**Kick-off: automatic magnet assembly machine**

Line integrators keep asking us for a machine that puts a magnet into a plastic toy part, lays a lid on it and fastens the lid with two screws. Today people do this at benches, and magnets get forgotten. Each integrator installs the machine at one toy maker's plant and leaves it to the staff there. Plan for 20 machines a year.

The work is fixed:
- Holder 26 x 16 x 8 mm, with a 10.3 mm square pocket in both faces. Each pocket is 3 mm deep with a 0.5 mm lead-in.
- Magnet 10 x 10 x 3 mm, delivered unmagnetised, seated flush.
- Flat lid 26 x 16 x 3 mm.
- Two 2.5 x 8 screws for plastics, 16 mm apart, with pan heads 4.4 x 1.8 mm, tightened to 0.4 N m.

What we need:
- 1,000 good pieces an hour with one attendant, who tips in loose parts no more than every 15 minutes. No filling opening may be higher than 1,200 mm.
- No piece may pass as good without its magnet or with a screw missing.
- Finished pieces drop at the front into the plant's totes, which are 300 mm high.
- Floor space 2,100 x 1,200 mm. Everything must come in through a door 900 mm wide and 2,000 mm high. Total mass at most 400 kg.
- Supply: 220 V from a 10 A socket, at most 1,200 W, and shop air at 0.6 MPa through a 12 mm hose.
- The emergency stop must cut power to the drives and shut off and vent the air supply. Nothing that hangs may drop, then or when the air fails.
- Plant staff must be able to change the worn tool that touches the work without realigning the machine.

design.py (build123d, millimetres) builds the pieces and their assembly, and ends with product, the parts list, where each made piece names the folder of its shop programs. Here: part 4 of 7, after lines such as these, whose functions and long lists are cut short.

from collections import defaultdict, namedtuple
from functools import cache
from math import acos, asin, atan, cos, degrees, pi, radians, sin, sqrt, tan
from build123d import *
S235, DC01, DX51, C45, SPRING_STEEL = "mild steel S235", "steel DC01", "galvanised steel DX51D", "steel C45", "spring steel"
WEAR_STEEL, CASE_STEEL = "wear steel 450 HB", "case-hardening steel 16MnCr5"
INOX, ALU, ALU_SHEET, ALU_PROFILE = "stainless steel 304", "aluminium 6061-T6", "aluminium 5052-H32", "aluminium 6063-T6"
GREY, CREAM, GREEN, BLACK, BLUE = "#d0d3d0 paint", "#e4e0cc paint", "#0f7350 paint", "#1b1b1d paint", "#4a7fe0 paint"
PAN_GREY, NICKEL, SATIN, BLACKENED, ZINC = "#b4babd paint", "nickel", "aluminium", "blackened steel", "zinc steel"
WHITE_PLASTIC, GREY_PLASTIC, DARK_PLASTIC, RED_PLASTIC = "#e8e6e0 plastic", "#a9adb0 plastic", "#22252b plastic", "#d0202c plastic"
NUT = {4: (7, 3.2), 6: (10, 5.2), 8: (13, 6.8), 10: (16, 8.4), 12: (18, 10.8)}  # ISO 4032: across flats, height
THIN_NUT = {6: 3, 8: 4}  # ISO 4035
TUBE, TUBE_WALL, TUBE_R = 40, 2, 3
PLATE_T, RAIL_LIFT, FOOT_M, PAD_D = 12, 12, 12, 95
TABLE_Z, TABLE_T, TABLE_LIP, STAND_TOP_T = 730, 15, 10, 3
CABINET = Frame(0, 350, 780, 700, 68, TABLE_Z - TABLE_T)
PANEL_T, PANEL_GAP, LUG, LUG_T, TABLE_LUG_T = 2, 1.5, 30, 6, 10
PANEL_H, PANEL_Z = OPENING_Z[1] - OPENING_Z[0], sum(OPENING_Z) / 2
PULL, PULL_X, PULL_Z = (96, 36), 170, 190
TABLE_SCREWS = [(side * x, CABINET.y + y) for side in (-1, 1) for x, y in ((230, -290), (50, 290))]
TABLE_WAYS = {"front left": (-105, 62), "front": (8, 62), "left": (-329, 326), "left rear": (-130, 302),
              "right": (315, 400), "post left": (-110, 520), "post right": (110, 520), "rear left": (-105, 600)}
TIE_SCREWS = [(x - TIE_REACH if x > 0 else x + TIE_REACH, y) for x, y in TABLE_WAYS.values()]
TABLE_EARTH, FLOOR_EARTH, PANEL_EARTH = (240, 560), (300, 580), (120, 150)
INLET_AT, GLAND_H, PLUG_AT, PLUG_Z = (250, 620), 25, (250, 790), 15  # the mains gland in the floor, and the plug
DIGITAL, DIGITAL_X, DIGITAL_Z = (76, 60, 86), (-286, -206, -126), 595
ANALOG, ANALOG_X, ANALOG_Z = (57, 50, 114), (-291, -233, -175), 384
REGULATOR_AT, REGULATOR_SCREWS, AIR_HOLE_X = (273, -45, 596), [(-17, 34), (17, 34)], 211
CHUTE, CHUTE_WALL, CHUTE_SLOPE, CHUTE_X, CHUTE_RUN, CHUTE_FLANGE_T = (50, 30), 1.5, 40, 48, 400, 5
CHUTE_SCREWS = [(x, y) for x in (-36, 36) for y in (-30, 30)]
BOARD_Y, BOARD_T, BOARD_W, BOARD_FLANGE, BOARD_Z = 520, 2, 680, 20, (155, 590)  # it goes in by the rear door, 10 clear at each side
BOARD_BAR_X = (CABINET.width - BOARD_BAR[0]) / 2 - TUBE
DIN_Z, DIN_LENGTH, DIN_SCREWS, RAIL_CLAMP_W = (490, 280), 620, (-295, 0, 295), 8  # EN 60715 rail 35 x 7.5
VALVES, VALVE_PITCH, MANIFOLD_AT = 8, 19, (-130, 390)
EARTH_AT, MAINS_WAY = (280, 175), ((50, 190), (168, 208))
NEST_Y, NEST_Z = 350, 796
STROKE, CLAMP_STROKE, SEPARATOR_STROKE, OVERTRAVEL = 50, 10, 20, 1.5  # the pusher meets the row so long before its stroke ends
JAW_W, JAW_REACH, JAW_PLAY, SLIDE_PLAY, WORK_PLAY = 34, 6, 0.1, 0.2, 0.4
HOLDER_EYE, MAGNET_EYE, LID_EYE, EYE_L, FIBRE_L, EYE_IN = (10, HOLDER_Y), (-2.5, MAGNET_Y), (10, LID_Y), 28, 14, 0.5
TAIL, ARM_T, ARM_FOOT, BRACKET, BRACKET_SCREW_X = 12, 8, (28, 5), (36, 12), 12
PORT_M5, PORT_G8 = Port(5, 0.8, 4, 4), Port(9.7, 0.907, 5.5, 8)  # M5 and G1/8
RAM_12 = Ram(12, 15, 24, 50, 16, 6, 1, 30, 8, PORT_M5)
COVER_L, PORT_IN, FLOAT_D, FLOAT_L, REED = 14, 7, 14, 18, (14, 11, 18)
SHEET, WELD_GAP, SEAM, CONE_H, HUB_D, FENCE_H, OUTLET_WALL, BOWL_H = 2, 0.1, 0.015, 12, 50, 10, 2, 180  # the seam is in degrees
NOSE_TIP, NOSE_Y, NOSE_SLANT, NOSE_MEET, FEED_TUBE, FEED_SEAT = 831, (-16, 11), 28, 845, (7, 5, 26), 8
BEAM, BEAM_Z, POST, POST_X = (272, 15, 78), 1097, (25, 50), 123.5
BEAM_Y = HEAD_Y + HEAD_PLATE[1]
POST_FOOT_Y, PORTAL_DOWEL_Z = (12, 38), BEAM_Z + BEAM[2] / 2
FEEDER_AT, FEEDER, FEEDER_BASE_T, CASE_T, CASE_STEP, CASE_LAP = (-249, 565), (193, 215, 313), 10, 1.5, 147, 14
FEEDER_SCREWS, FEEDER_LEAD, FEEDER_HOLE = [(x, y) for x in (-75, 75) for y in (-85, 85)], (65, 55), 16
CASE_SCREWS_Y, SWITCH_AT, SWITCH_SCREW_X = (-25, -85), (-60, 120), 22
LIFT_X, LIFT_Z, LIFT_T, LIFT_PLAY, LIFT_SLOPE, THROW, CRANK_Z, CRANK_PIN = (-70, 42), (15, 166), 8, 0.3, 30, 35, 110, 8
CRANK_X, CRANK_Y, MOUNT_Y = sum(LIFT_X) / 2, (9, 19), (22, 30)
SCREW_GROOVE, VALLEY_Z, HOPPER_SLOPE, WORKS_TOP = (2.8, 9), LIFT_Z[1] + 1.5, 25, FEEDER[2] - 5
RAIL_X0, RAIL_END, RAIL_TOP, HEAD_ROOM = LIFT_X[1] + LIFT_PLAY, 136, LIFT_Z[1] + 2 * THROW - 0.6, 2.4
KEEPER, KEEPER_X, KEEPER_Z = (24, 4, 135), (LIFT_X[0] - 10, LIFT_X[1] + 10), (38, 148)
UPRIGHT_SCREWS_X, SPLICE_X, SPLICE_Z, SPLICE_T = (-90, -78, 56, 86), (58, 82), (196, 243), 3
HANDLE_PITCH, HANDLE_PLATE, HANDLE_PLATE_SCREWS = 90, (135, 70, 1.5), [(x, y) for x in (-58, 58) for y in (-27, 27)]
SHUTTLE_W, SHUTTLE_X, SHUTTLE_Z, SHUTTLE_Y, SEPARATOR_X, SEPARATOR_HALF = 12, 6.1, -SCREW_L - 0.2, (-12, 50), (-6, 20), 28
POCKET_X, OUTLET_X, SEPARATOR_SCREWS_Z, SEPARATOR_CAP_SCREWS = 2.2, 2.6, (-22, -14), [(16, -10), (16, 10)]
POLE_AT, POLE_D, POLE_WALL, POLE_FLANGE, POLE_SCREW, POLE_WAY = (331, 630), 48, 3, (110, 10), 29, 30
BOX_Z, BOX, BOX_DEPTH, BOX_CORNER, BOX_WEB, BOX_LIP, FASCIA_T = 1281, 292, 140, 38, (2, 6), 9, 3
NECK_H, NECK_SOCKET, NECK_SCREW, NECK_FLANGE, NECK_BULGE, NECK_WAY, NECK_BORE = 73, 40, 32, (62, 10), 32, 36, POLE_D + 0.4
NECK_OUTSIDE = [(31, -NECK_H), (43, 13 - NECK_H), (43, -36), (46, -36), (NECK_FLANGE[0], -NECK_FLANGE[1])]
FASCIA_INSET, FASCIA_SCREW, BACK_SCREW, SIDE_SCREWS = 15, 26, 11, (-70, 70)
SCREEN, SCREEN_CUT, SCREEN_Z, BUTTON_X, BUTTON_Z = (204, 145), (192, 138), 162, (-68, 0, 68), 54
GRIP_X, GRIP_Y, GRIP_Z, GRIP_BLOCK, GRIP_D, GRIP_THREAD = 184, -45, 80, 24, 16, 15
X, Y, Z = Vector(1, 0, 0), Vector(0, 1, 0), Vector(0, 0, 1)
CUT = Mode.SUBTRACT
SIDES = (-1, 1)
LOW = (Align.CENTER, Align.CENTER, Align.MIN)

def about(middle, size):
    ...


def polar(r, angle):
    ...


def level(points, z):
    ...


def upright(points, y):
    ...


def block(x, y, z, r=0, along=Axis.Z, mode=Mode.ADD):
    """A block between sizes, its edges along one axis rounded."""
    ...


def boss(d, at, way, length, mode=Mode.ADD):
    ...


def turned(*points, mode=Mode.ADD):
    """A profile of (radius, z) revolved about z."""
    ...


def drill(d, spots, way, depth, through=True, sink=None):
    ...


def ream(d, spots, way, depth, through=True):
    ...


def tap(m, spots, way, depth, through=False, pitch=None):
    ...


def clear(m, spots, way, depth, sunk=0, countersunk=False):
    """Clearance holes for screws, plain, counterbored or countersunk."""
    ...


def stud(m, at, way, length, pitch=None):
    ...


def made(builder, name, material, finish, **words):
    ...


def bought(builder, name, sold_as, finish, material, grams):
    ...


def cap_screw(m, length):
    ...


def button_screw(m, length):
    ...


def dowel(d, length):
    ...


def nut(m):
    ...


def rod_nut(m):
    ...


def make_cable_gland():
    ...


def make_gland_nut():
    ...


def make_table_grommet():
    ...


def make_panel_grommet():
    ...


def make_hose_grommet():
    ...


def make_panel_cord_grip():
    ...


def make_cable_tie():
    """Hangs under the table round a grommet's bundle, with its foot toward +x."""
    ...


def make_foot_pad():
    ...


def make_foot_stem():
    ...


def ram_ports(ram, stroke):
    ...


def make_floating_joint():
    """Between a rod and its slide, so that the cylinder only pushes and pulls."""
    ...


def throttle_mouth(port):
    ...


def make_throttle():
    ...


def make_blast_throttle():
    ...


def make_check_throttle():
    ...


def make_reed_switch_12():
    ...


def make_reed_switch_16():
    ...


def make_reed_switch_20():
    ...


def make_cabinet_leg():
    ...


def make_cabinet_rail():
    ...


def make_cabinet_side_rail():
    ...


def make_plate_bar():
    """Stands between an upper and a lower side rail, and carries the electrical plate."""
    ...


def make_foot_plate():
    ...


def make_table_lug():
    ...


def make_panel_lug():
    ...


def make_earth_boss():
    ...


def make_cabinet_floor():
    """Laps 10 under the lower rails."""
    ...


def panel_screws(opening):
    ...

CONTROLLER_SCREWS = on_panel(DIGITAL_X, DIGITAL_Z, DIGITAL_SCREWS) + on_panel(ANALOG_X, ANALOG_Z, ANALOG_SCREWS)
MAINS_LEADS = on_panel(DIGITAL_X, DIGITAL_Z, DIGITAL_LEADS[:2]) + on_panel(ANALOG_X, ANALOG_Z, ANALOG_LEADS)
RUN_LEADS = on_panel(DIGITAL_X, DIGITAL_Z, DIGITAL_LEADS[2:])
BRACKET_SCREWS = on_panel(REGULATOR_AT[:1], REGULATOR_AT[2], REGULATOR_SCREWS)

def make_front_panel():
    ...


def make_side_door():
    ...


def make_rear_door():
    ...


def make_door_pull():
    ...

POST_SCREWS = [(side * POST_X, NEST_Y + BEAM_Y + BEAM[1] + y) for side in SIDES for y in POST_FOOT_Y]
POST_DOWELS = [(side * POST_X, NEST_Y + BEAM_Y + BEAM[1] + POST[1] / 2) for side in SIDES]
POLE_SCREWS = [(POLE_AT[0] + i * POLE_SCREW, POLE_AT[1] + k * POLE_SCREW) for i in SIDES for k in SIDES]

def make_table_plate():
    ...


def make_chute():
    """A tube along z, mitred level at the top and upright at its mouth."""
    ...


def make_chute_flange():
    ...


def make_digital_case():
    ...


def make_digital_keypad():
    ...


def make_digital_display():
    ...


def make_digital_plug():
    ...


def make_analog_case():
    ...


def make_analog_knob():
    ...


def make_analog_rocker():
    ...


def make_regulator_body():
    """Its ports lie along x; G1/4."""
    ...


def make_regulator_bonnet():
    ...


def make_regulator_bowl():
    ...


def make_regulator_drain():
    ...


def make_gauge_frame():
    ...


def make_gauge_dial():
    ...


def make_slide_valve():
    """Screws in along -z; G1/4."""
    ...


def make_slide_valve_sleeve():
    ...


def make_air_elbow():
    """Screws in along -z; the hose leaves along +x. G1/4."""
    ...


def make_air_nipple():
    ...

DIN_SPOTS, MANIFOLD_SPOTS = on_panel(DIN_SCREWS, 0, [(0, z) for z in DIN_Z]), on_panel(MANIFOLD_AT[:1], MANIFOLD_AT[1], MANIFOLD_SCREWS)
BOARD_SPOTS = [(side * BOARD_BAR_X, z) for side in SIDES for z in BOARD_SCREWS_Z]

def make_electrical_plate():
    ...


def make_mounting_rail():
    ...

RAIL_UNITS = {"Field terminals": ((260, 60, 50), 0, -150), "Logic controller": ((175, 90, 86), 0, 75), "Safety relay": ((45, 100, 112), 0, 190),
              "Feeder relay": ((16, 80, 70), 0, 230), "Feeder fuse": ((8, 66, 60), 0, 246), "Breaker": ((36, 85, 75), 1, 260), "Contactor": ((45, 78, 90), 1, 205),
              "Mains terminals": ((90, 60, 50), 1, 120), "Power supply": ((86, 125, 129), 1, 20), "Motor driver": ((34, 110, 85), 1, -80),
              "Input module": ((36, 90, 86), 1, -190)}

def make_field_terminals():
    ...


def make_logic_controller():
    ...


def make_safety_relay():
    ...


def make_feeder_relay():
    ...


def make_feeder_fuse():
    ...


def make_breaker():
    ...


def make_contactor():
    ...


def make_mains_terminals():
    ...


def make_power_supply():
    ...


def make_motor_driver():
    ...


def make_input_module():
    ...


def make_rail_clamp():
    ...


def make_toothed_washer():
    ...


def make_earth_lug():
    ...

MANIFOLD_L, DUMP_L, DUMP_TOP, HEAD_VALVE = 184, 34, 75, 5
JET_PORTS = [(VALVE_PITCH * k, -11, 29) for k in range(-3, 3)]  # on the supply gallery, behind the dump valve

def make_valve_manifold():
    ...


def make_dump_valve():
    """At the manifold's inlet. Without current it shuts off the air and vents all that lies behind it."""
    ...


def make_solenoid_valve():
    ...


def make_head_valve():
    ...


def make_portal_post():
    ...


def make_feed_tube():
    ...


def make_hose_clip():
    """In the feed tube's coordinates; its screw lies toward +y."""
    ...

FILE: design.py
# ======================================================================== Screw feeder

CASE_GAP = LIFT_T / 2 + 0.2
MOUNT_FEET = [(CRANK_X + side * 16, sum(MOUNT_Y) / 2) for side in SIDES]
CORNERS = (45, 135, 225, 315)
GEARMOTOR_SCREWS = [(CRANK_X + x, CRANK_Z + z) for x, z in (polar(15.5, angle) for angle in CORNERS)]
CASE_SCREW_Z = (FEEDER_BASE_T / 2, CASE_STEP + CASE_LAP / 2)


def case_screws(side, out, z):
    return [(side * (FEEDER[0] / 2 + out), y, z) for y in CASE_SCREWS_Y]


@cache
def make_feeder_base():
    with BuildPart() as p:
        block(FEEDER[0], FEEDER[1], (0, FEEDER_BASE_T), r=3)
        tap(6, level(FEEDER_SCREWS, 0), Z, FEEDER_BASE_T, through=True)
        clear(4, level([(x, 0) for x in UPRIGHT_SCREWS_X] + MOUNT_FEET, 0), Z, FEEDER_BASE_T, countersunk=True)
        drill(FEEDER_HOLE, level([FEEDER_LEAD], 0), Z, FEEDER_BASE_T)
        for side in SIDES:
            tap(3, [(x, k * y, z) for x, y, z in case_screws(side, 0, CASE_SCREW_Z[0]) for k in SIDES], -side * X, 6)
    return made(p, "Feeder base", ALU, SATIN)


def case_half(out, z):
    """The front half of a case, bent round a rectangle."""
    w, d = FEEDER[0] + 2 * out, FEEDER[1] + 2 * out
    with BuildSketch(Plane.XY.offset(z[0])) as section:
        RectangleRounded(w + 2 * CASE_T, d + 2 * CASE_T, 2 * CASE_T + out)
        RectangleRounded(w, d, CASE_T + out, mode=CUT)
        with Locations((0, d - CASE_GAP)):
            Rectangle(2 * w, 2 * d, mode=CUT)
    extrude(section.sketch, amount=z[1] - z[0])


SWITCH_SCREWS = [(SWITCH_AT[0] + side * SWITCH_SCREW_X, SWITCH_AT[1]) for side in SIDES]


@cache
def make_lower_case():
    with BuildPart() as p:
        case_half(0, (0.5, CASE_STEP + CASE_LAP))
        for side in SIDES:
            clear(3, case_screws(side, CASE_T, CASE_SCREW_Z[0]), -side * X, CASE_T)
            drill(2.4, case_screws(side, CASE_T, CASE_SCREW_Z[1]), -side * X, CASE_T)
        drill(2.4, upright(SWITCH_SCREWS, -FEEDER[1] / 2 - CASE_T), Y, CASE_T)
    return made(p, "Lower case", INOX, "stainless steel")


@cache
def make_upper_case():
    with BuildPart() as p:
        case_half(CASE_T, (CASE_STEP, FEEDER[2]))
        for side in SIDES:
            clear(3, case_screws(side, 2 * CASE_T, CASE_SCREW_Z[1]), -side * X, CASE_T)
    return made(p, "Upper case", DC01, "#cfd1d4 paint")


DOWNHILL = Vector(cos(radians(LIFT_SLOPE)), 0, -sin(radians(LIFT_SLOPE)))
HOPPER_Y = FEEDER[1] / 2 + CASE_T


def hopper_plane(side):
    """The middle of a floor sheet. It falls toward the blade and along it, so that the valley follows the lowered blade's top."""
    up = Vector(tan(radians(LIFT_SLOPE)), -side * tan(radians(HOPPER_SLOPE)), 1).normalized()
    return Plane(Vector(LIFT_X[1], side * CASE_GAP, VALLEY_Z) - up * CASE_T / 2, x_dir=DOWNHILL, z_dir=-side * up)


@cache
def make_hopper_floor():
    """Looks square from above once it slopes."""
    def sloped(x, y):
        z = VALLEY_Z + (LIFT_X[1] - x) * tan(radians(LIFT_SLOPE)) - (y + CASE_GAP) * tan(radians(HOPPER_SLOPE))
        return tuple(hopper_plane(-1).to_local_coords(Vector(x, y, z)))[:2]

    left, right, far = 0.9 - FEEDER[0] / 2 - CASE_T, RAIL_X0 - WELD_GAP, 0.8 - HOPPER_Y
    with BuildPart() as p:
        with BuildSketch():
            Polygon(*[sloped(*corner) for corner in ((left, far + 2), (left + 2, far), (right, far), (right, -CASE_GAP), (left, -CASE_GAP))], align=None)
        extrude(amount=CASE_T / 2, both=True)
    return made(p, "Hopper floor", DC01, "#cfd1d4 paint")


@cache
def make_hopper_wall():
    """Ends the hopper where the rail begins."""
    with BuildPart() as p:
        block(CASE_T, (CASE_GAP, HOPPER_Y - WELD_GAP), (VALLEY_Z - 4, WORKS_TOP))
    return made(p, "Hopper wall", DC01, "#cfd1d4 paint")


HANDLE_SCREWS = [(side * HANDLE_PITCH / 2, 0) for side in SIDES]


def lid_sheet(width, depth, t):
    block(width, depth, (0, t), r=5)
    clear(4, level(HANDLE_SCREWS, 0), Z, t)


@cache
def make_feeder_lid():
    with BuildPart() as p:
        lid_sheet(FEEDER[0] + 4 * CASE_T, FEEDER[1] + 4 * CASE_T, SHEET)
        clear(3, level(HANDLE_PLATE_SCREWS, 0), Z, SHEET)
    return made(p, "Feeder lid", ALU_SHEET, SATIN)


@cache
def make_lid_spigot():
    with BuildPart() as p:
        lid_sheet(FEEDER[0] + 2 * CASE_T - 1, FEEDER[1] + 2 * CASE_T - 1, SHEET)
        tap(3, level(HANDLE_PLATE_SCREWS, SHEET), -Z, SHEET, through=True)
    return made(p, "Lid spigot", ALU_SHEET, SATIN)


@cache
def make_handle_plate():
    with BuildPart() as p:
        lid_sheet(*HANDLE_PLATE)
        clear(3, level(HANDLE_PLATE_SCREWS, 0), Z, HANDLE_PLATE[2])
    return made(p, "Handle plate", INOX, "stainless steel")


@cache
def make_lid_handle():
    half = HANDLE_PITCH / 2
    with BuildPart() as p:
        with BuildLine(Plane.XZ):
            FilletPolyline((-half, 0), (-half, 46), (half, 46), (half, 0), radius=14)
        with BuildSketch():
            with Locations((-half, 0)):
                Circle(3.5)
        sweep()
        for x, y in HANDLE_SCREWS:
            boss(12, (x, y, 0), Z, 20)
        tap(4, level(HANDLE_SCREWS, 0), Z, 9)
    return bought(p, "Lid handle", "bow handle 90, M4", "chrome", "steel", 70)


@cache
def make_feeder_switch():
    with BuildPart() as p:
        with BuildSketch(Plane.XZ):
            Polygon((-27, -11), (0, -20), (27, -11), (27, 11), (0, 20), (-27, 11), align=None)
        extrude(amount=22)
        block((2, 14), (-25, -22), 16)
        clear(3, [(side * SWITCH_SCREW_X, -22, 0) for side in SIDES], Y, 22, sunk=18)
    return bought(p, "Feeder switch", "surface switch 24 V 5 A with pilot lamp", DARK_PLASTIC, "PA6", 35)


@cache
def make_feeder_lamp():
    with BuildPart() as p:
        turned((0, 0), (6.5, 0), (6.5, 3), (4, 6), (0, 7))
    return bought(p, "Feeder lamp", "surface switch 24 V 5 A with pilot lamp", RED_PLASTIC, "PC", 1)


def upright_holes(k):
    tap(4, [(x, 0, FEEDER_BASE_T) for x in UPRIGHT_SCREWS_X[2 * k:2 * k + 2]], Z, 11.5)
    tap(3, [(KEEPER_X[k], -LIFT_T / 2, z + dz) for z in KEEPER_Z for dz in (-5, 5)], Y, LIFT_T, through=True)


@cache
def make_blade_post():
    with BuildPart() as p:
        block((LIFT_X[0] - LIFT_PLAY - 29, LIFT_X[0] - LIFT_PLAY), LIFT_T, (FEEDER_BASE_T, WORKS_TOP))
        upright_holes(0)
    return made(p, "Blade post", ALU, SATIN)


def rail_height(x):
    return RAIL_TOP - (x - RAIL_X0) * tan(radians(LIFT_SLOPE))


SEPARATOR_AT = Pos(RAIL_END, 0, rail_height(RAIL_END)) * Rot(0, LIFT_SLOPE, 0)
CASE_SIDE = FEEDER[0] / 2 + 2 * CASE_T
SPLICE_EYE = (sum(SPLICE_X) / 2, rail_height(sum(SPLICE_X) / 2) + HEAD_ROOM / 2)


def at_separator(x, z):
    point = (SEPARATOR_AT * Pos(x, 0, z)).position
    return point.X, point.Z


def screw_groove(x, z):
    """The groove that the screws hang in, down the slope from a point."""
    with Locations(Pos(x, 0, z) * Rot(0, LIFT_SLOPE, 0)):
        Box(400, SCREW_GROOVE[0], 2 * SCREW_GROOVE[1], mode=CUT)


@cache
def make_screw_rail():
    """Its end is square to its slope."""
    root = at_separator(0, (CASE_SIDE - RAIL_END) / sin(radians(LIFT_SLOPE)))
    with BuildPart() as p:
        with BuildSketch(Plane.XZ) as outline:
            Polygon((RAIL_X0, FEEDER_BASE_T), (CASE_SIDE, FEEDER_BASE_T), root, at_separator(0, 0), (RAIL_X0, RAIL_TOP), align=None)
            fillet(outline.vertices().sort_by_distance(root)[0], 10)
        extrude(amount=LIFT_T / 2, both=True)
        screw_groove(RAIL_X0, RAIL_TOP)
        upright_holes(1)
        tap(4, [(x, -LIFT_T / 2, SPLICE_Z[0]) for x in SPLICE_X], Y, LIFT_T, through=True)
        tap(4, upright([at_separator(0, z) for z in SEPARATOR_SCREWS_Z], 0), -DOWNHILL, 11.5)
    return made(p, "Screw rail", WEAR_STEEL, "steel")


@cache
def make_rail_cover():
    """Lets only hanging screws leave the hopper, keeps their heads from riding up on each other, and shuts the slot in the case."""
    gate, tail, lift = RAIL_X0 + LIFT_PLAY, 12, 1 / cos(radians(LIFT_SLOPE))
    with BuildPart() as p:
        with BuildSketch(Plane.XZ):
            Polygon((gate, rail_height(gate) + HEAD_ROOM * lift), at_separator(-0.2, HEAD_ROOM), at_separator(-0.2, tail), (CASE_SIDE, rail_height(CASE_SIDE) + tail * lift),
                    (CASE_SIDE, WORKS_TOP), (gate, WORKS_TOP), align=None)
        extrude(amount=LIFT_T / 2, both=True)
        tap(4, [(x, -LIFT_T / 2, SPLICE_Z[1]) for x in SPLICE_X], Y, LIFT_T, through=True)
    return made(p, "Rail cover", INOX, "stainless steel")


@cache
def make_splice_plate():
    """Holds the cover over the rail, and the sensor that stops the crank when the rail is full."""
    with BuildPart() as p:
        block((SPLICE_X[0] - 7, SPLICE_X[1] + 7), (0, SPLICE_T), (SPLICE_Z[0] - 7, SPLICE_Z[1] + 7), r=3, along=Axis.Y)
        clear(4, [(x, 0, z) for x in SPLICE_X for z in SPLICE_Z], Y, SPLICE_T)
        tap(4, upright([SPLICE_EYE], 0), Y, SPLICE_T, through=True)
    return made(p, "Splice plate", INOX, "stainless steel")


@cache
def make_lift_blade():
    t, (left, right), (bottom, end) = LIFT_T - 0.2, LIFT_X, LIFT_Z
    start = end + (right - left) * tan(radians(LIFT_SLOPE))
    with BuildPart() as p:
        with BuildSketch(Plane.XZ):
            Polygon((left, bottom), (right, bottom), (right, end), (left, start), align=None)
        extrude(amount=t / 2, both=True)
        screw_groove(left, start)
        with BuildSketch(Plane.XZ):  # the crank pin runs here, greased
            with Locations((CRANK_X, CRANK_Z - THROW)):
                SlotCenterToCenter(2 * THROW + 4, CRANK_PIN + 0.1)
        extrude(amount=t, both=True, mode=CUT)
    return made(p, "Lift blade", WEAR_STEEL, "steel")


@cache
def make_blade_keeper():
    """Laps over the blade's edge, toward +x; front keepers use the lower hole of each pair, rear ones the upper."""
    w, t, h = KEEPER
    middle = sum(KEEPER_Z) / 2
    with BuildPart() as p:
        block((-8, w - 8), (-t, 0), h, r=2, along=Axis.Y)
        clear(3, [(0, 0, z + dz - middle) for z in KEEPER_Z for dz in (-5, 5)], -Y, t)
    return made(p, "Blade keeper", "acetal (POM)", WHITE_PLASTIC)


@cache
def make_motor_mount():
    t = MOUNT_Y[1] - MOUNT_Y[0]
    with BuildPart() as p:
        block(about(CRANK_X, 48), MOUNT_Y, (FEEDER_BASE_T, CRANK_Z + 24))
        drill(12.2, [(CRANK_X, MOUNT_Y[0], CRANK_Z)], Y, t)
        clear(3, upright(GEARMOTOR_SCREWS, MOUNT_Y[0]), Y, t, sunk=3.5)
        tap(4, level(MOUNT_FEET, FEEDER_BASE_T), Z, 11.5)
    return made(p, "Motor mount", ALU, SATIN)


FEEDER_MOTOR = "geared DC motor 37 mm, 24 V 15 W, 30 rpm"


@cache
def make_feeder_motor():
    """Its shaft leaves along -z."""
    with BuildPart() as p:
        turned((0, -6), (6, -6), (6, 0), (18.5, 0), (18.5, 27), (17, 27), (17, 60), (6, 62), (0, 62))
        boss(6.06, (0, 0, -6), Z, 20, mode=CUT)
        boss(14.2, (0, 0, 6), Z, 8, mode=CUT)
        tap(3, [(*polar(15.5, angle), 0) for angle in CORNERS], Z, 5)
    return bought(p, "Feeder motor", FEEDER_MOTOR, ZINC, "steel", 200)


@cache
def make_feeder_shaft():
    end = CRANK_Y[0] - MOUNT_Y[1]
    with BuildPart() as p:
        turned((0, end), (2.99, end), (2.99, 6.05), (7, 6.05), (7, 13.95), (0, 13.95))
        block((2.5, 4), 6, (end, end + 12), mode=CUT)
    return bought(p, "Feeder shaft", FEEDER_MOTOR, "steel", "steel", 15)


@cache
def make_crank():
    t = CRANK_Y[1] - CRANK_Y[0]
    with BuildPart() as p:
        with BuildSketch(Plane.XZ):
            SlotCenterPoint((0, -THROW / 2), (0, 0), 18)
        extrude(amount=t, dir=Y)
        ream(6, [(0, 0, 0)], Y, t)
        ream(CRANK_PIN, [(0, 0, -THROW)], Y, t)
        tap(4, [(9, t / 2, z) for z in (0, -THROW)], -X, 7.5, through=True)
    return made(p, "Crank", S235, BLACKENED)


@cache
def make_crank_pin():
    r, length = CRANK_PIN / 2, 22
    with BuildPart() as p:
        turned((0, 0), (r - 0.8, 0), (r, 0.8), (r, length - 0.8), (r - 0.8, length), (0, length))
    return bought(p, "Crank pin", "hardened dowel pin ISO 8734 8 x 22, 60 HRC", "steel", "steel", 8.5)


SEPARATOR_SEAT = Vector(SHUTTLE_X, SHUTTLE_Y[1] + FLOAT_L + RAM_12.reach, (SHUTTLE_Z + HEAD_ROOM) / 2)
SEPARATOR_Z = (SEPARATOR_SCREWS_Z[0] - 5, HEAD_ROOM + SLIDE_PLAY)
OUTLETS = [(OUTLET_X, side * SEPARATOR_STROKE) for side in SIDES]


@cache
def make_separator_body():
    back = SEPARATOR_SEAT.Y
    with BuildPart() as p:
        block(SEPARATOR_X, 2 * SEPARATOR_HALF, SEPARATOR_Z)
        block(about(SHUTTLE_X, SHUTTLE_W + SLIDE_PLAY), 2 * SEPARATOR_HALF, (SHUTTLE_Z, SEPARATOR_Z[1]), mode=CUT)
        block(SEPARATOR_X, (0, back), (SEPARATOR_Z[0], SHUTTLE_Z - 6))
        block(SEPARATOR_X, (back - BRACKET[1], back), (SEPARATOR_Z[0], SEPARATOR_SEAT.Z + 13))
        block((SEPARATOR_X[0], 0), LIFT_T + 0.2, SEPARATOR_Z, mode=CUT)
        block((SEPARATOR_X[0], SHUTTLE_X), LIFT_T + 0.2, (SHUTTLE_Z, SEPARATOR_Z[1]), mode=CUT)
        tap(RAM_12.nose, [SEPARATOR_SEAT], -Y, BRACKET[1], through=True, pitch=1.5)
        clear(4, [(SEPARATOR_X[1], 0, z) for z in SEPARATOR_SCREWS_Z], -X, SEPARATOR_X[1])
        drill(FEED_TUBE[1], level(OUTLETS, SEPARATOR_Z[0]), Z, SHUTTLE_Z - SEPARATOR_Z[0])
        ream(FEED_TUBE[0], level(OUTLETS, SEPARATOR_Z[0]), Z, FEED_SEAT + 1, through=False)
        tap(3, level(SEPARATOR_CAP_SCREWS, SEPARATOR_Z[1]), -Z, 7)
    return made(p, "Separator body", WEAR_STEEL, "steel")


@cache
def make_shuttle():
    """While one pocket takes a screw from the rail, the other stands over its hose. A pocket is one head deep; its flared mouth nudges the next screw back.
    In it the screw stands on its tip, so that its head stays level with the next one's."""
    z = (SHUTTLE_Z + 0.05, HEAD_ROOM)
    with BuildPart() as p:
        block(about(SHUTTLE_X, SHUTTLE_W), SHUTTLE_Y, z)
        with BuildSketch(Plane.XY.offset(z[0])):
            with Locations(*[(POCKET_X - 3, y) for y in (0, SEPARATOR_STROKE)]):
                SlotCenterToCenter(6, FEED_TUBE[1])
                Polygon((0, -4), (3, -1), (3, 1), (0, 4), align=None)
        extrude(amount=z[1] - z[0], mode=CUT)
        tap(6, [(SHUTTLE_X, SHUTTLE_Y[1], SEPARATOR_SEAT.Z)], -Y, 10)
    return made(p, "Shuttle", CASE_STEEL, "steel")


@cache
def make_separator_cap():
    with BuildPart() as p:
        block((SEPARATOR_X[0] + 2, SEPARATOR_X[1]), 2 * SEPARATOR_HALF, (0, 5), r=2)
        block((SEPARATOR_X[0] - 5, 0), LIFT_T + 5, (0, 5), r=2.5, mode=CUT)
        tap(5, level(OUTLETS, 5), -Z, 5, through=True)
        clear(3, level(SEPARATOR_CAP_SCREWS, 5), -Z, 5)
    return made(p, "Separator cap", ALU, SATIN)


# ======================================================================== Pole and operator box

POLE_L = BOX_Z + BOX_WEB[0] - NECK_H + NECK_SOCKET - TABLE_Z - POLE_FLANGE[1]
NECK_SCREWS = [(i * NECK_SCREW, k * NECK_SCREW) for i in SIDES for k in SIDES]
NECK_SET_Z = 20 - NECK_H
FASCIA_Y = BOX_LIP - BOX_DEPTH / 2
SIDE_L = BOX - 2 * BOX_CORNER


@cache
def make_pole():
    with BuildPart() as p:
        turned((POLE_D / 2 - POLE_WALL, 0), (POLE_D / 2, 0), (POLE_D / 2, POLE_L), (POLE_D / 2 - POLE_WALL, POLE_L))
    return made(p, "Pole", S235, GREY)


@cache
def make_pole_flange():
    d, t = POLE_FLANGE
    with BuildPart() as p:
        Cylinder(d / 2, t, align=LOW)
        drill(POLE_WAY, [(0, 0, 0)], Z, t)
        clear(8, [(x - POLE_AT[0], y - POLE_AT[1], 0) for x, y in POLE_SCREWS], Z, t)
    return made(p, "Pole flange", S235, GREY)


@cache
def make_neck():
    socket, bottom = NECK_BORE / 2, -NECK_H
    with BuildPart() as p:
        with BuildSketch(Plane.XZ):
            with BuildLine():
                Polyline(NECK_OUTSIDE[-1], (NECK_FLANGE[0], 0), (NECK_WAY / 2, 0), (NECK_WAY / 2, bottom + NECK_SOCKET), (socket, bottom + NECK_SOCKET),
                         (socket, bottom + 1), (socket + 1, bottom), *NECK_OUTSIDE[:-1])
                RadiusArc(*NECK_OUTSIDE[-2:], -NECK_BULGE)
            make_face()
        revolve(axis=Axis.Z)
        tap(6, level(NECK_SCREWS, 0), -Z, 14)
        tap(8, [(-43, 0, NECK_SET_Z)], X, 21, through=True)
    return made(p, "Neck", ALU, "#c2c5c3 paint")


def box_side():
    """A length of the box's profile along x, its outside toward -z."""
    half, (face, back) = BOX_DEPTH / 2, BOX_WEB
    with BuildSketch(Plane.YZ) as section:
        Polygon((-half, 32), (-half, 22), (1.5 - half, 20), (1.5 - half, face + 6), (7 - half, face), (half - 3, face), (half, face + 3), (half, 16),
                (half - BOX_LIP, 16), (half - BOX_LIP, back), (BOX_LIP - half, back), (BOX_LIP - half, 32), align=None)
    extrude(section.sketch, amount=SIDE_L / 2, both=True)
    tap(3, [(x, FASCIA_Y, FASCIA_SCREW) for x in SIDE_SCREWS], -Y, 6.2)
    tap(3, [(x, half, BACK_SCREW) for x in SIDE_SCREWS], -Y, BOX_LIP, through=True)


@cache
def make_box_bottom():
    with BuildPart() as p:
        box_side()
        drill(25, [(0, 0, BOX_WEB[0])], Z, BOX_WEB[1] - BOX_WEB[0])
        clear(6, level(NECK_SCREWS, BOX_WEB[0]), Z, BOX_WEB[1] - BOX_WEB[0])
    return made(p, "Box bottom", ALU_PROFILE, SATIN)


@cache
def make_box_top():
    with BuildPart() as p:
        box_side()
        tap(16, [(0, 0, BOX_WEB[0])], Z, BOX_WEB[1] - BOX_WEB[0], through=True, pitch=1.5)
    return made(p, "Box top", ALU_PROFILE, SATIN)


@cache
def make_box_side():
    with BuildPart() as p:
        box_side()
        clear(6, [(side * GRIP_Z, GRIP_Y, BOX_WEB[0]) for side in SIDES], Z, BOX_WEB[1] - BOX_WEB[0])
    return made(p, "Box side", ALU_PROFILE, SATIN)


@cache
def make_box_corner():
    """The box's outer edge runs along y through the origin."""
    half = BOX_DEPTH / 2
    with BuildPart() as p:
        block((0, BOX_CORNER), (-half - 1, half), (0, BOX_CORNER))
        fillet(p.edges().filter_by(Axis.Y).sort_by_distance((0, 0, 0))[0], 10)
        block((FASCIA_INSET - 1, BOX_CORNER), (FASCIA_Y, half), (FASCIA_INSET - 1, BOX_CORNER), mode=CUT)
        block((32, BOX_CORNER), BOX_DEPTH + 2, (32, BOX_CORNER), mode=CUT)
        drill(2.3, [(FASCIA_SCREW, FASCIA_Y, FASCIA_SCREW)], -Y, 7.5, through=False)
        drill(2.3, [(BACK_SCREW - 2, half, BACK_SCREW - 2)], -Y, 10, through=False)
    return made(p, "Box corner", "PA12", "#3d4654 plastic")


def round_box(inset, along=SIDE_SCREWS):
    """Points about the box's middle, so far in from its four sides."""
    edge = BOX / 2 - inset
    return [point for u in along for side in SIDES for point in ((u, side * edge), (side * edge, u))]


def box_corners(inset):
    return [(i * (BOX / 2 - inset), k * (BOX / 2 - inset)) for i in SIDES for k in SIDES]


@cache
def make_fascia():
    with BuildPart() as p:
        block(BOX - 2 * FASCIA_INSET, (0, FASCIA_T), BOX - 2 * FASCIA_INSET, r=3, along=Axis.Y)
        block(SCREEN_CUT[0], (0, FASCIA_T), about(SCREEN_Z - BOX / 2, SCREEN_CUT[1]), r=1, along=Axis.Y, mode=CUT)  # 7 inch panel
        drill(22.5, [(x, 0, BUTTON_Z - BOX / 2) for x in BUTTON_X], Y, FASCIA_T)  # IEC 60947-5-1
        clear(3, upright(round_box(FASCIA_SCREW) + box_corners(FASCIA_SCREW), 0), Y, FASCIA_T)
    return made(p, "Fascia", ALU_SHEET, "#c9c7c6 paint")


@cache
def make_box_back():
    with BuildPart() as p:
        block(BOX - 8, (0, SHEET), BOX - 8, r=6, along=Axis.Y)
        clear(3, upright(round_box(BACK_SCREW) + box_corners(BACK_SCREW - 2), 0), Y, SHEET)
    return made(p, "Box back", ALU_SHEET, SATIN)


@cache
def make_grip_block():
    """Stands out along +x from the box's side."""
    reach = GRIP_X - BOX / 2 + BOX_WEB[0]
    with BuildPart() as p:
        block((0, reach + 11), 22, GRIP_BLOCK)
        chamfer(p.edges().filter_by(Axis.Z).group_by(Axis.X)[-1], 4)
        tap(6, [(0, 0, 0)], X, 14)
        clear(6, [(reach, 0, GRIP_BLOCK / 2)], -Z, GRIP_BLOCK, sunk=7)
    return made(p, "Grip block", ALU, "#9a9c9e paint")


@cache
def make_grip_bar():
    half = GRIP_Z - GRIP_BLOCK / 2
    with BuildPart() as p:
        Cylinder(GRIP_D / 2, 2 * half)
        chamfer(p.edges().filter_by(GeomType.CIRCLE), 0.5)
        for side in SIDES:
            tap(6, [(0, 0, side * half)], -side * Z, GRIP_THREAD)
    return made(p, "Grip bar", ALU, SATIN)


SCREEN_NAME = "touch panel 7 inch, 24 V 5 W, with its clamps"


@cache
def make_touch_panel():
    with BuildPart() as p:
        block(SCREEN[0], (-6, 0), SCREEN[1], r=4, along=Axis.Y)
        block(SCREEN_CUT[0] - 0.4, (0, 32), SCREEN_CUT[1] - 0.4, r=2, along=Axis.Y)
        with BuildSketch():
            Polygon((-SCREEN_CUT[0] / 2 - 0.5, FASCIA_T), (SCREEN_CUT[0] / 2 + 0.5, FASCIA_T), (SCREEN_CUT[0] / 2 - 0.2, FASCIA_T + 5), (0.2 - SCREEN_CUT[0] / 2, FASCIA_T + 5), align=None)
        extrude(amount=10, both=True)
        block(154, (-6, -4), (-39, 49), mode=CUT)
        boss(5, (92, -6, 10), -Y, 0.6)  # pilot lamp
    return bought(p, "Touch panel", SCREEN_NAME, "#262d3d plastic", "ABS", 480)


@cache
def make_touch_glass():
    with BuildPart() as p:
        block(154, (-5, -4), (-39, 49))
    return bought(p, "Touch glass", SCREEN_NAME, "#f2f6ff plastic", "glass", 35)


def button_barrel():
    """The bezel and thread of a 22 mm button; it faces along +z."""
    turned((0, 0), (14.5, 0), (14.5, 6), (13, 8), (0, 8))
    stud(22, (0, 0, 0), -Z, 14, pitch=1)


@cache
def make_start_button():
    with BuildPart() as p:
        button_barrel()
        turned((0, 8), (11.5, 8), (11.5, 12), (10, 13), (0, 13))
    return bought(p, "Start button", "push button head 22 mm, green", "#2c8672 plastic", "PC", 18)


@cache
def make_selector():
    with BuildPart() as p:
        button_barrel()
        with Locations(Rot(0, 0, 40)):
            block(7, 25, (8, 24), r=2)
    return bought(p, "Selector", "selector head 22 mm, manual and automatic", DARK_PLASTIC, "PC", 20)


@cache
def make_stop_button():
    with BuildPart() as p:
        button_barrel()
        turned((0, 8), (9, 8), (9, 16), (20, 18), (20, 25), (16, 29), (0, 31))
    return bought(p, "Stop button", "emergency stop head 22 mm, mushroom 40, latching", RED_PLASTIC, "PC", 32)


@cache
def make_contact_block():
    with BuildPart() as p:
        boss(29, (0, 0, 0), -Z, 12)
        block(29, 34, (-48, -12), r=2)
        tap(22, [(0, 0, 0)], -Z, 12, pitch=1)
    return bought(p, "Contact block", "contact block with ring nut M22 x 1, two contacts 24 V 3 A", GREY_PLASTIC, "PA6", 28)


@cache
def make_legend_plate():
    with BuildPart() as p:
        block(30, (-15, 31), (0, 1), r=3)
        block(25, (18, 28), (0.6, 1), mode=CUT)
        Hole(11.2)
    return bought(p, "Legend plate", "legend holder for 22 mm buttons", DARK_PLASTIC, "ABS", 1)


LAMP_NAME = "signal tower 50 mm, three LED tiers, 24 V 3 W"


@cache
def make_lamp_stem():
    with BuildPart() as p:
        turned((0, 0), (18, 0), (18, 8), (9, 12), (9, 45), (25, 52), (25, 85), (0, 85))
        stud(16, (0, 0, 0), -Z, 10, pitch=1.5)
    return bought(p, "Lamp stem", LAMP_NAME, WHITE_PLASTIC, "ABS", 110)

def lamp_tier(name, finish):
    with BuildPart() as p:
        Cylinder(25, 32, align=LOW)
        chamfer(p.edges().filter_by(GeomType.CIRCLE), 1)
    return bought(p, name, LAMP_NAME, finish, "PC", 30)


@cache
def make_green_tier():
    return lamp_tier("Green tier", "#1fa05a plastic")


@cache
def make_amber_tier():
    return lamp_tier("Amber tier", "#eda011 plastic")


@cache
def make_red_tier():
    return lamp_tier("Red tier", RED_PLASTIC)


# ======================================================================== Putting it together

AT, BODIES, JOINS = defaultdict(list), defaultdict(list), []
FACE = Rot(90, 0, 0)  # turns +z toward the viewer
FLIP = Rot(180, 0, 0)


def aim(at, way, across=None):
    """A place whose +z points a way."""
    return Plane(at, x_dir=across, z_dir=way).location


def spots(points):
    return [Pos(*point) for point in points]


def join(kind, ones, others):
    """Joins copy to copy; a single copy is joined to all on the other side."""
    count = max(len(ones), len(others))
    JOINS.extend([ones[k % len(ones)], others[k % len(others)], kind] for k in range(count))


class Bench:
    """Steps of assembly, given in coordinates of their own. Each step names the copies that it has put."""
    groups = defaultdict(int)

    def __init__(self, at=Location(), body="frame", name=None):
        self.at, self.body, self.name, self.steps = at, body, name, []

    def point(self, *p):
        return (self.at * Pos(*p)).position

    def way(self, v):
        return self.point(v) - self.at.position

    def copies(self, piece, places, body=None):
        names = []
        for place in places if isinstance(places, list) else [places]:
            AT[piece.label].append(self.at * place)
            names.append(f"{piece.label}-{len(AT[piece.label])}")
        BODIES[body or self.body] += names
        return names

    def step(self, names, way, travel):
        move = {"path": [self.way(Vector(v)) for v in way]} if isinstance(way, list) else {"from": self.way(way), "travel": travel}
        self.steps.append({"put": list(names), **move})
        return names

    def put(self, piece, places=Location(), way=Z, travel=60, body=None):
        return self.step(self.copies(piece, places, body), way, travel)

    def unit(self, parts, way=Z, travel=60):
        """The parts of one bought unit, as (piece, place) or (piece, place, body)."""
        return self.step([name for part in parts for name in self.copies(*part)], way, travel)

    def screw(self, piece, points, way, body=None):
        return self.put(piece, [aim(point, -way) for point in points], -way, piece.bounding_box().size.Z + 5, body)

    def aside(self, name, at=Location(), body=None):
        Bench.groups[name] += 1
        return Bench(self.at * at, body or self.body, f"{name} {Bench.groups[name]}")

    def take(self, group, way=Z, travel=60):
        self.steps.append({"group": group.name, "steps": group.steps})
        self.step([f"@{group.name}"], way, travel)


Slide = namedtuple("Slide", "by at way tubes leads stems")


def fit_floating_joint(bench, body, seat):
    bench.put(make_floating_joint(), seat * Pos(0, 0, RAM_12.reach), seat.position - (seat * Pos(Z)).position, 12, body)


def fit_sensor(bench, piece, tip, wall):
    """A sensor in a tapped hole, looking along -z from just inside the wall's far face."""
    group = bench.aside("part sensor", tip)
    group.put(piece, Pos(0, 0, EYE_IN))
    group.put(nut(4), Pos(0, 0, wall), -Z, 15)
    bench.take(group, (tip * Pos(Z)).position - tip.position, wall + 15)


def fit_feed_tube(bench, place, body):
    way = (place * Pos(Z)).position - place.position
    tube = bench.put(make_feed_tube(), place, way, 20)
    join("press", tube, body)
    join("clamp", bench.put(make_hose_clip(), place, way, 15), tube)


def fit_cylinder(bench, body, seat, ram, stroke, barrel, rod, throttles=(0, 0), reeds=90):
    """A cylinder with its rod nut, a throttle at each port and a reed switch at each end."""
    push = (seat * Pos(Z)).position - seat.position
    group = bench.aside("cylinder", seat)
    by = group.unit([(barrel, Location()), (rod, Location(), body)])
    group.put(rod_nut(ram.rod), Pos(0, 0, ram.reach - THIN_NUT[ram.rod]), Z, 25, body)
    bench.take(group, -push, ram.reach + 25)
    here = Bench(bench.at * seat, bench.body)
    ports = [Pos(port) * Rot(-90, 0, 0) * Rot(0, 0, turn) for port, turn in zip(ram_ports(ram, stroke), throttles)]
    here.put(make_throttle() if ram.port is PORT_M5 else make_check_throttle(), ports, Y, 15)
    switch = {12: make_reed_switch_12, 16: make_reed_switch_16, 20: make_reed_switch_20}[ram.bore]()
    inset, out = COVER_L + REED[2] / 2 + 0.5, Vector(polar(1, reeds))
    bands = [Pos(0, 0, z) * Rot(0, 0, reeds) for z in (-inset, inset - ram.length - stroke)]
    join("snap", here.put(switch, bands, out, 30), by[:1])
    bench.steps += here.steps
    tubes = [(here.point((port * Pos(throttle_mouth(ram.port))).position), here.way((port * Pos(X)).position - port.position)) for port in ports]
    leads = [(here.point((band * Pos(ram.barrel / 2 + REED[0], 0, 0)).position), here.way(out)) for band in bands]
    return Slide(by, here.point(0, 0, ram.reach), here.way(Z), tubes, leads, [here.point((port * Pos(0, 0, 26)).position) for port in ports])


def fit_earth(bench, place, length=6):
    """A ring terminal on a bare face, under a toothed washer and a screw of its own."""
    up = (place * Pos(Z)).position - place.position
    bench.put(make_earth_lug(), place, up, 20)
    bench.put(make_toothed_washer(), place * Pos(0, 0, 1), up, 20)
    bench.screw(button_screw(4, length), [place.position + up * 1.5], -up)


EARTHS = {"table": aim((*TABLE_EARTH, CABINET.top), -Z, X), "floor": aim((*FLOOR_EARTH, CABINET.bottom + RAIL_LIFT + LUG_T), Z, -X),
          "panel": aim((PANEL_EARTH[0], PANEL_T + LUG_T, PANEL_EARTH[1]), Y, Z)}


def weld_frame(bench, frame, leg, rail, side_rail):
    """Four legs on foot plates, and two rings of rails."""
    x, y = (frame.width - TUBE) / 2, (frame.depth - TUBE) / 2
    corners, heights = [(i * x, k * y) for i in SIDES for k in SIDES], (frame.bottom + RAIL_LIFT + TUBE / 2, frame.top - TUBE / 2)
    legs = bench.put(leg, spots(level(corners, frame.bottom + PLATE_T)))
    rails = {}
    for k, side in enumerate(SIDES):
        rails[0, side] = bench.put(rail, [aim((TUBE / 2 - x, side * y, z), X, Y) for z in heights], side * Y)
        rails[side, 0] = bench.put(side_rail, [aim((side * x, TUBE / 2 - y, z), Y, -side * X) for z in heights], side * X)
        for end in range(2):
            join("weld", rails[0, side], [legs[2 * end + k]])
            join("weld", rails[side, 0], [legs[2 * k + end]])
    join("weld", bench.put(make_foot_plate(), spots(level(corners, frame.bottom)), -Z, 30), legs)
    return legs, rails, corners


def fit_feet(bench, frame, corners):
    for corner in corners:
        foot = bench.aside("foot", Pos(*corner) * Rot(0, 0, 35))
        foot.unit([(make_foot_pad(), Location()), (make_foot_stem(), Location())])
        foot.put(nut(FOOT_M), Pos(0, 0, frame.bottom - NUT[FOOT_M][1]), Z, 80)
        bench.take(foot, -Z, 70)


def fit_cabinet(shop):
    cabinet = shop.aside("cabinet", Pos(CABINET.x, CABINET.y))
    legs, rails, corners = weld_frame(cabinet, CABINET, make_cabinet_leg(), make_cabinet_rail(), make_cabinet_side_rail())
    for side in SIDES:
        lugs = [(x, y - CABINET.y, CABINET.top - TABLE_LUG_T) for x, y in TABLE_SCREWS if side * (y - CABINET.y) > 0]
        join("weld", cabinet.put(make_table_lug(), spots(lugs), Z, 30), rails[0, side][1:])
        join("weld", cabinet.put(make_plate_bar(), Pos(side * BOARD_BAR_X, BOARD_Y - CABINET.y, PANEL_Z), Z, CABINET.top), rails[side, 0])
    for (i, k), (opening, face) in OPENINGS.items():
        lugs = cabinet.put(make_panel_lug(), [face * Pos(x, PANEL_T + LUG_T, z) * FACE for x, z in panel_screws(opening)], Vector(i, k, 0), 30)
        join("weld", lugs, rails[i, k])
    floor = cabinet.put(make_cabinet_floor(), Pos(0, 0, CABINET.bottom + RAIL_LIFT - CASE_T), -Z, 30)
    join("weld", floor, [low for low, _ in rails.values()])
    earth = Pos(-CABINET.x, -CABINET.y) * EARTHS["floor"]
    join("weld", cabinet.put(make_earth_boss(), earth * Pos(0, 0, -LUG_T), Z, CABINET.top), floor)
    fit_earth(cabinet, earth)
    fit_feet(cabinet, CABINET, corners)
    inlet = Pos(INLET_AT[0], INLET_AT[1] - CABINET.y, CABINET.bottom + RAIL_LIFT)
    cabinet.put(make_cable_gland(), inlet * Pos(0, 0, -CASE_T) * FLIP, -Z, 15)
    cabinet.put(make_gland_nut(), inlet, Z, CABINET.top)
    shop.take(cabinet)


OPENINGS = {(0, -1): (CABINET.width - 2 * TUBE, Pos(0, -CABINET.depth / 2, PANEL_Z)),
            (0, 1): (CABINET.width - 2 * TUBE, Pos(0, CABINET.depth / 2, PANEL_Z) * Rot(0, 0, 180)),
            (-1, 0): (CABINET.depth - 2 * TUBE, Pos(-CABINET.width / 2, 0, PANEL_Z) * Rot(0, 0, -90)),
            (1, 0): (CABINET.depth - 2 * TUBE, Pos(CABINET.width / 2, 0, PANEL_Z) * Rot(0, 0, 90))}
DRIVERS_X = (RAIL_UNITS["Motor driver"][2], RAIL_UNITS["Motor driver"][2] - 50)
VALVES_X = [MANIFOLD_AT[0] + (k - (VALVES - 1) / 2) * VALVE_PITCH for k in range(VALVES)]


def fit_electrics(shop):
    board = shop.aside("electrical plate", Pos(0, BOARD_Y, 0))
    board.put(make_electrical_plate(), Pos(0, 0, PANEL_Z))
    rails = board.put(make_mounting_rail(), [Pos(0, BOARD_T, z) for z in DIN_Z], Y)
    board.screw(button_screw(4, 8), upright(DIN_SPOTS, BOARD_T + 1), -Y)
    board.screw(nut(4), upright(DIN_SPOTS, 0), Y)
    (w, _, _), row, x = RAIL_UNITS["Power supply"]
    for side in SIDES:  # slid on from the rail's ends
        at = x + side * (w + RAIL_CLAMP_W) / 2
        path = [(side * (DIN_LENGTH / 2 + RAIL_CLAMP_W) - at, 0, 0), (0, BOARD_FLANGE, 0)]
        join("clamp", board.put(make_rail_clamp(), Pos(at, BOARD_T, DIN_Z[row]), path), [rails[row]])
    for piece in (make_field_terminals(), make_logic_controller(), make_safety_relay(), make_feeder_relay(), make_feeder_fuse(), make_breaker(), make_contactor(),
                  make_mains_terminals(), make_power_supply(), make_motor_driver(), make_input_module()):
        _, row, x = RAIL_UNITS[piece.label]
        join("snap", board.put(piece, [Pos(u, BOARD_T, DIN_Z[row]) for u in (DRIVERS_X if piece is make_motor_driver() else [x])], Y, 40), [rails[row]])
    fit_earth(board, aim((EARTH_AT[0], BOARD_T, EARTH_AT[1]), Y, Z), 8)
    board.screw(nut(4), upright([EARTH_AT], 0), Y)
    manifold = Pos(MANIFOLD_AT[0], 0, MANIFOLD_AT[1])
    valves = [(make_head_valve() if k == HEAD_VALVE else make_solenoid_valve(), Pos(x, -22, MANIFOLD_AT[1])) for k, x in enumerate(VALVES_X)]
    board.unit([(make_valve_manifold(), manifold), (make_dump_valve(), manifold * Pos(MANIFOLD_L / 2, 0, 0)), *valves], -Y)
    board.put(make_blast_throttle(), [manifold * Pos(port) * Rot(0, 0, -90) for port in JET_PORTS], Z, 15)
    board.screw(cap_screw(4, 30), upright(MANIFOLD_SPOTS, -22), Y)
    board.screw(nut(4), upright(MANIFOLD_SPOTS, BOARD_T), -Y)
    shop.take(board, Y, 260)
    shop.screw(button_screw(6, 8), upright(BOARD_SPOTS, BOARD_Y + BOARD_T), -Y)


def fit_table(table):
    """The plate with the chute and the portal's posts, which are screwed on from below."""
    plate = table.put(make_table_plate(), Pos(CABINET.x, CABINET.y, CABINET.top))
    table.put(make_table_grommet(), spots(level(TABLE_WAYS.values(), CABINET.top)), Z, 30)
    table.put(make_cable_tie(), [Pos(x, y, CABINET.top) * Rot(0, 0, 180 * (x > 0)) for x, y in TABLE_WAYS.values()], -Z, 20)
    table.screw(button_screw(4, 8), level(TIE_SCREWS, CABINET.top - 2), Z)
    fit_earth(table, EARTHS["table"])
    join("press", table.put(dowel(6, 20), spots(level(POST_DOWELS, TABLE_Z - 10)), Z, 20), plate)
    face = NEST_Y + BEAM_Y + BEAM[1]
    posts = table.put(make_portal_post(), [Pos(side * POST_X, face, TABLE_Z) for side in SIDES])
    table.screw(cap_screw(8, 30), level(POST_SCREWS, CABINET.top), Z)
    join("press", table.put(dowel(6, 16), [Pos(side * POST_X, face + 8, PORTAL_DOWEL_Z) * FACE for side in SIDES], -Y, 20), posts)
    chute = table.aside("chute", Pos(CHUTE_X, NEST_Y, CABINET.top - CHUTE_FLANGE_T))
    down = Vector(0, -cos(radians(CHUTE_SLOPE)), -sin(radians(CHUTE_SLOPE)))
    join("weld", chute.put(make_chute_flange()), chute.put(make_chute(), aim((0, 0, 0), down, down.cross(X)), -Z))
    table.take(chute, -Z, 40)
    table.screw(cap_screw(5, 12), [(CHUTE_X + x, NEST_Y + y, CABINET.top - CHUTE_FLANGE_T) for x, y in CHUTE_SCREWS], Z)


def fit_panels(shop):
    front = shop.aside("front panel")
    sheet = front.put(make_front_panel(), Pos(0, 0, PANEL_Z))
    join("weld", front.put(make_earth_boss(), EARTHS["panel"] * Pos(0, 0, -LUG_T), Y, 20), sheet)
    fit_earth(front, EARTHS["panel"])
    join("snap", front.put(make_panel_cord_grip(), [Pos(x, PANEL_T, z) * FACE for x, z in MAINS_LEADS], -Y, 15), sheet)
    front.put(make_panel_grommet(), [Pos(x, PANEL_T, z) * FACE for x, z in RUN_LEADS], -Y, 15)
    front.put(make_hose_grommet(), Pos(AIR_HOLE_X, PANEL_T, REGULATOR_AT[2]) * FACE, -Y, 15)
    for x in DIGITAL_X:
        at = Pos(x, 0, DIGITAL_Z)
        front.unit([(make_digital_case(), at), (make_digital_keypad(), at * Pos(0, -DIGITAL[1], 0)), (make_digital_display(), at * Pos(0, -DIGITAL[1], 0)),
                    (make_digital_plug(), at * Pos(-16, -32, DIGITAL[2] / 2))], -Y)
    for x in ANALOG_X:
        at = Pos(x, 0, ANALOG_Z)
        front.unit([(make_analog_case(), at), (make_analog_knob(), at * Pos(4, -ANALOG[1], 35) * FACE), (make_analog_rocker(), at * Pos(-12, -ANALOG[1], -1))], -Y)
    front.screw(cap_screw(4, 8), upright(CONTROLLER_SCREWS, -2), Y)
    front.screw(nut(4), upright(CONTROLLER_SCREWS, PANEL_T), -Y)
    air = front.aside("air unit", Pos(REGULATOR_AT))
    air.unit([(piece, Location()) for piece in (make_regulator_body(), make_regulator_bonnet(), make_regulator_bowl(), make_regulator_drain(), make_gauge_frame(), make_gauge_dial())])
    air.unit([(make_slide_valve(), aim((23, 0, 0), X)), (make_slide_valve_sleeve(), aim((23, 0, 0), X))], X, 30)
    air.put(make_air_elbow(), aim((91, 0, 0), X, -Z), X, 30)
    air.put(make_air_nipple(), aim((-23, 0, 0), -X), -X, 30)
    air.put(make_air_elbow(), aim((-42, 0, 0), -X, Y), -X, 30)
    front.take(air, -Y)
    front.screw(cap_screw(4, 8), upright(BRACKET_SCREWS, -2), Y)
    front.screw(nut(4), upright(BRACKET_SCREWS, PANEL_T), -Y)
    shop.take(front, [(0, -5, 0), (0, -60, -50), (0, -60, 0)])
    for (i, k), (opening, face) in OPENINGS.items():
        place, out = Pos(CABINET.x, CABINET.y) * face, Vector(i, k, 0)
        if k >= 0:
            door = shop.aside("door", place)
            sheet = door.put(make_rear_door() if k else make_side_door())
            join("snap", door.put(make_door_pull(), [Pos(side * PULL_X, 0, PULL_Z) for side in SIDES], -Y, 30), sheet)
            shop.take(door, out)
        shop.screw(button_screw(5, 8), [(place * Pos(x, 0, z)).position for x, z in panel_screws(opening)], -out)
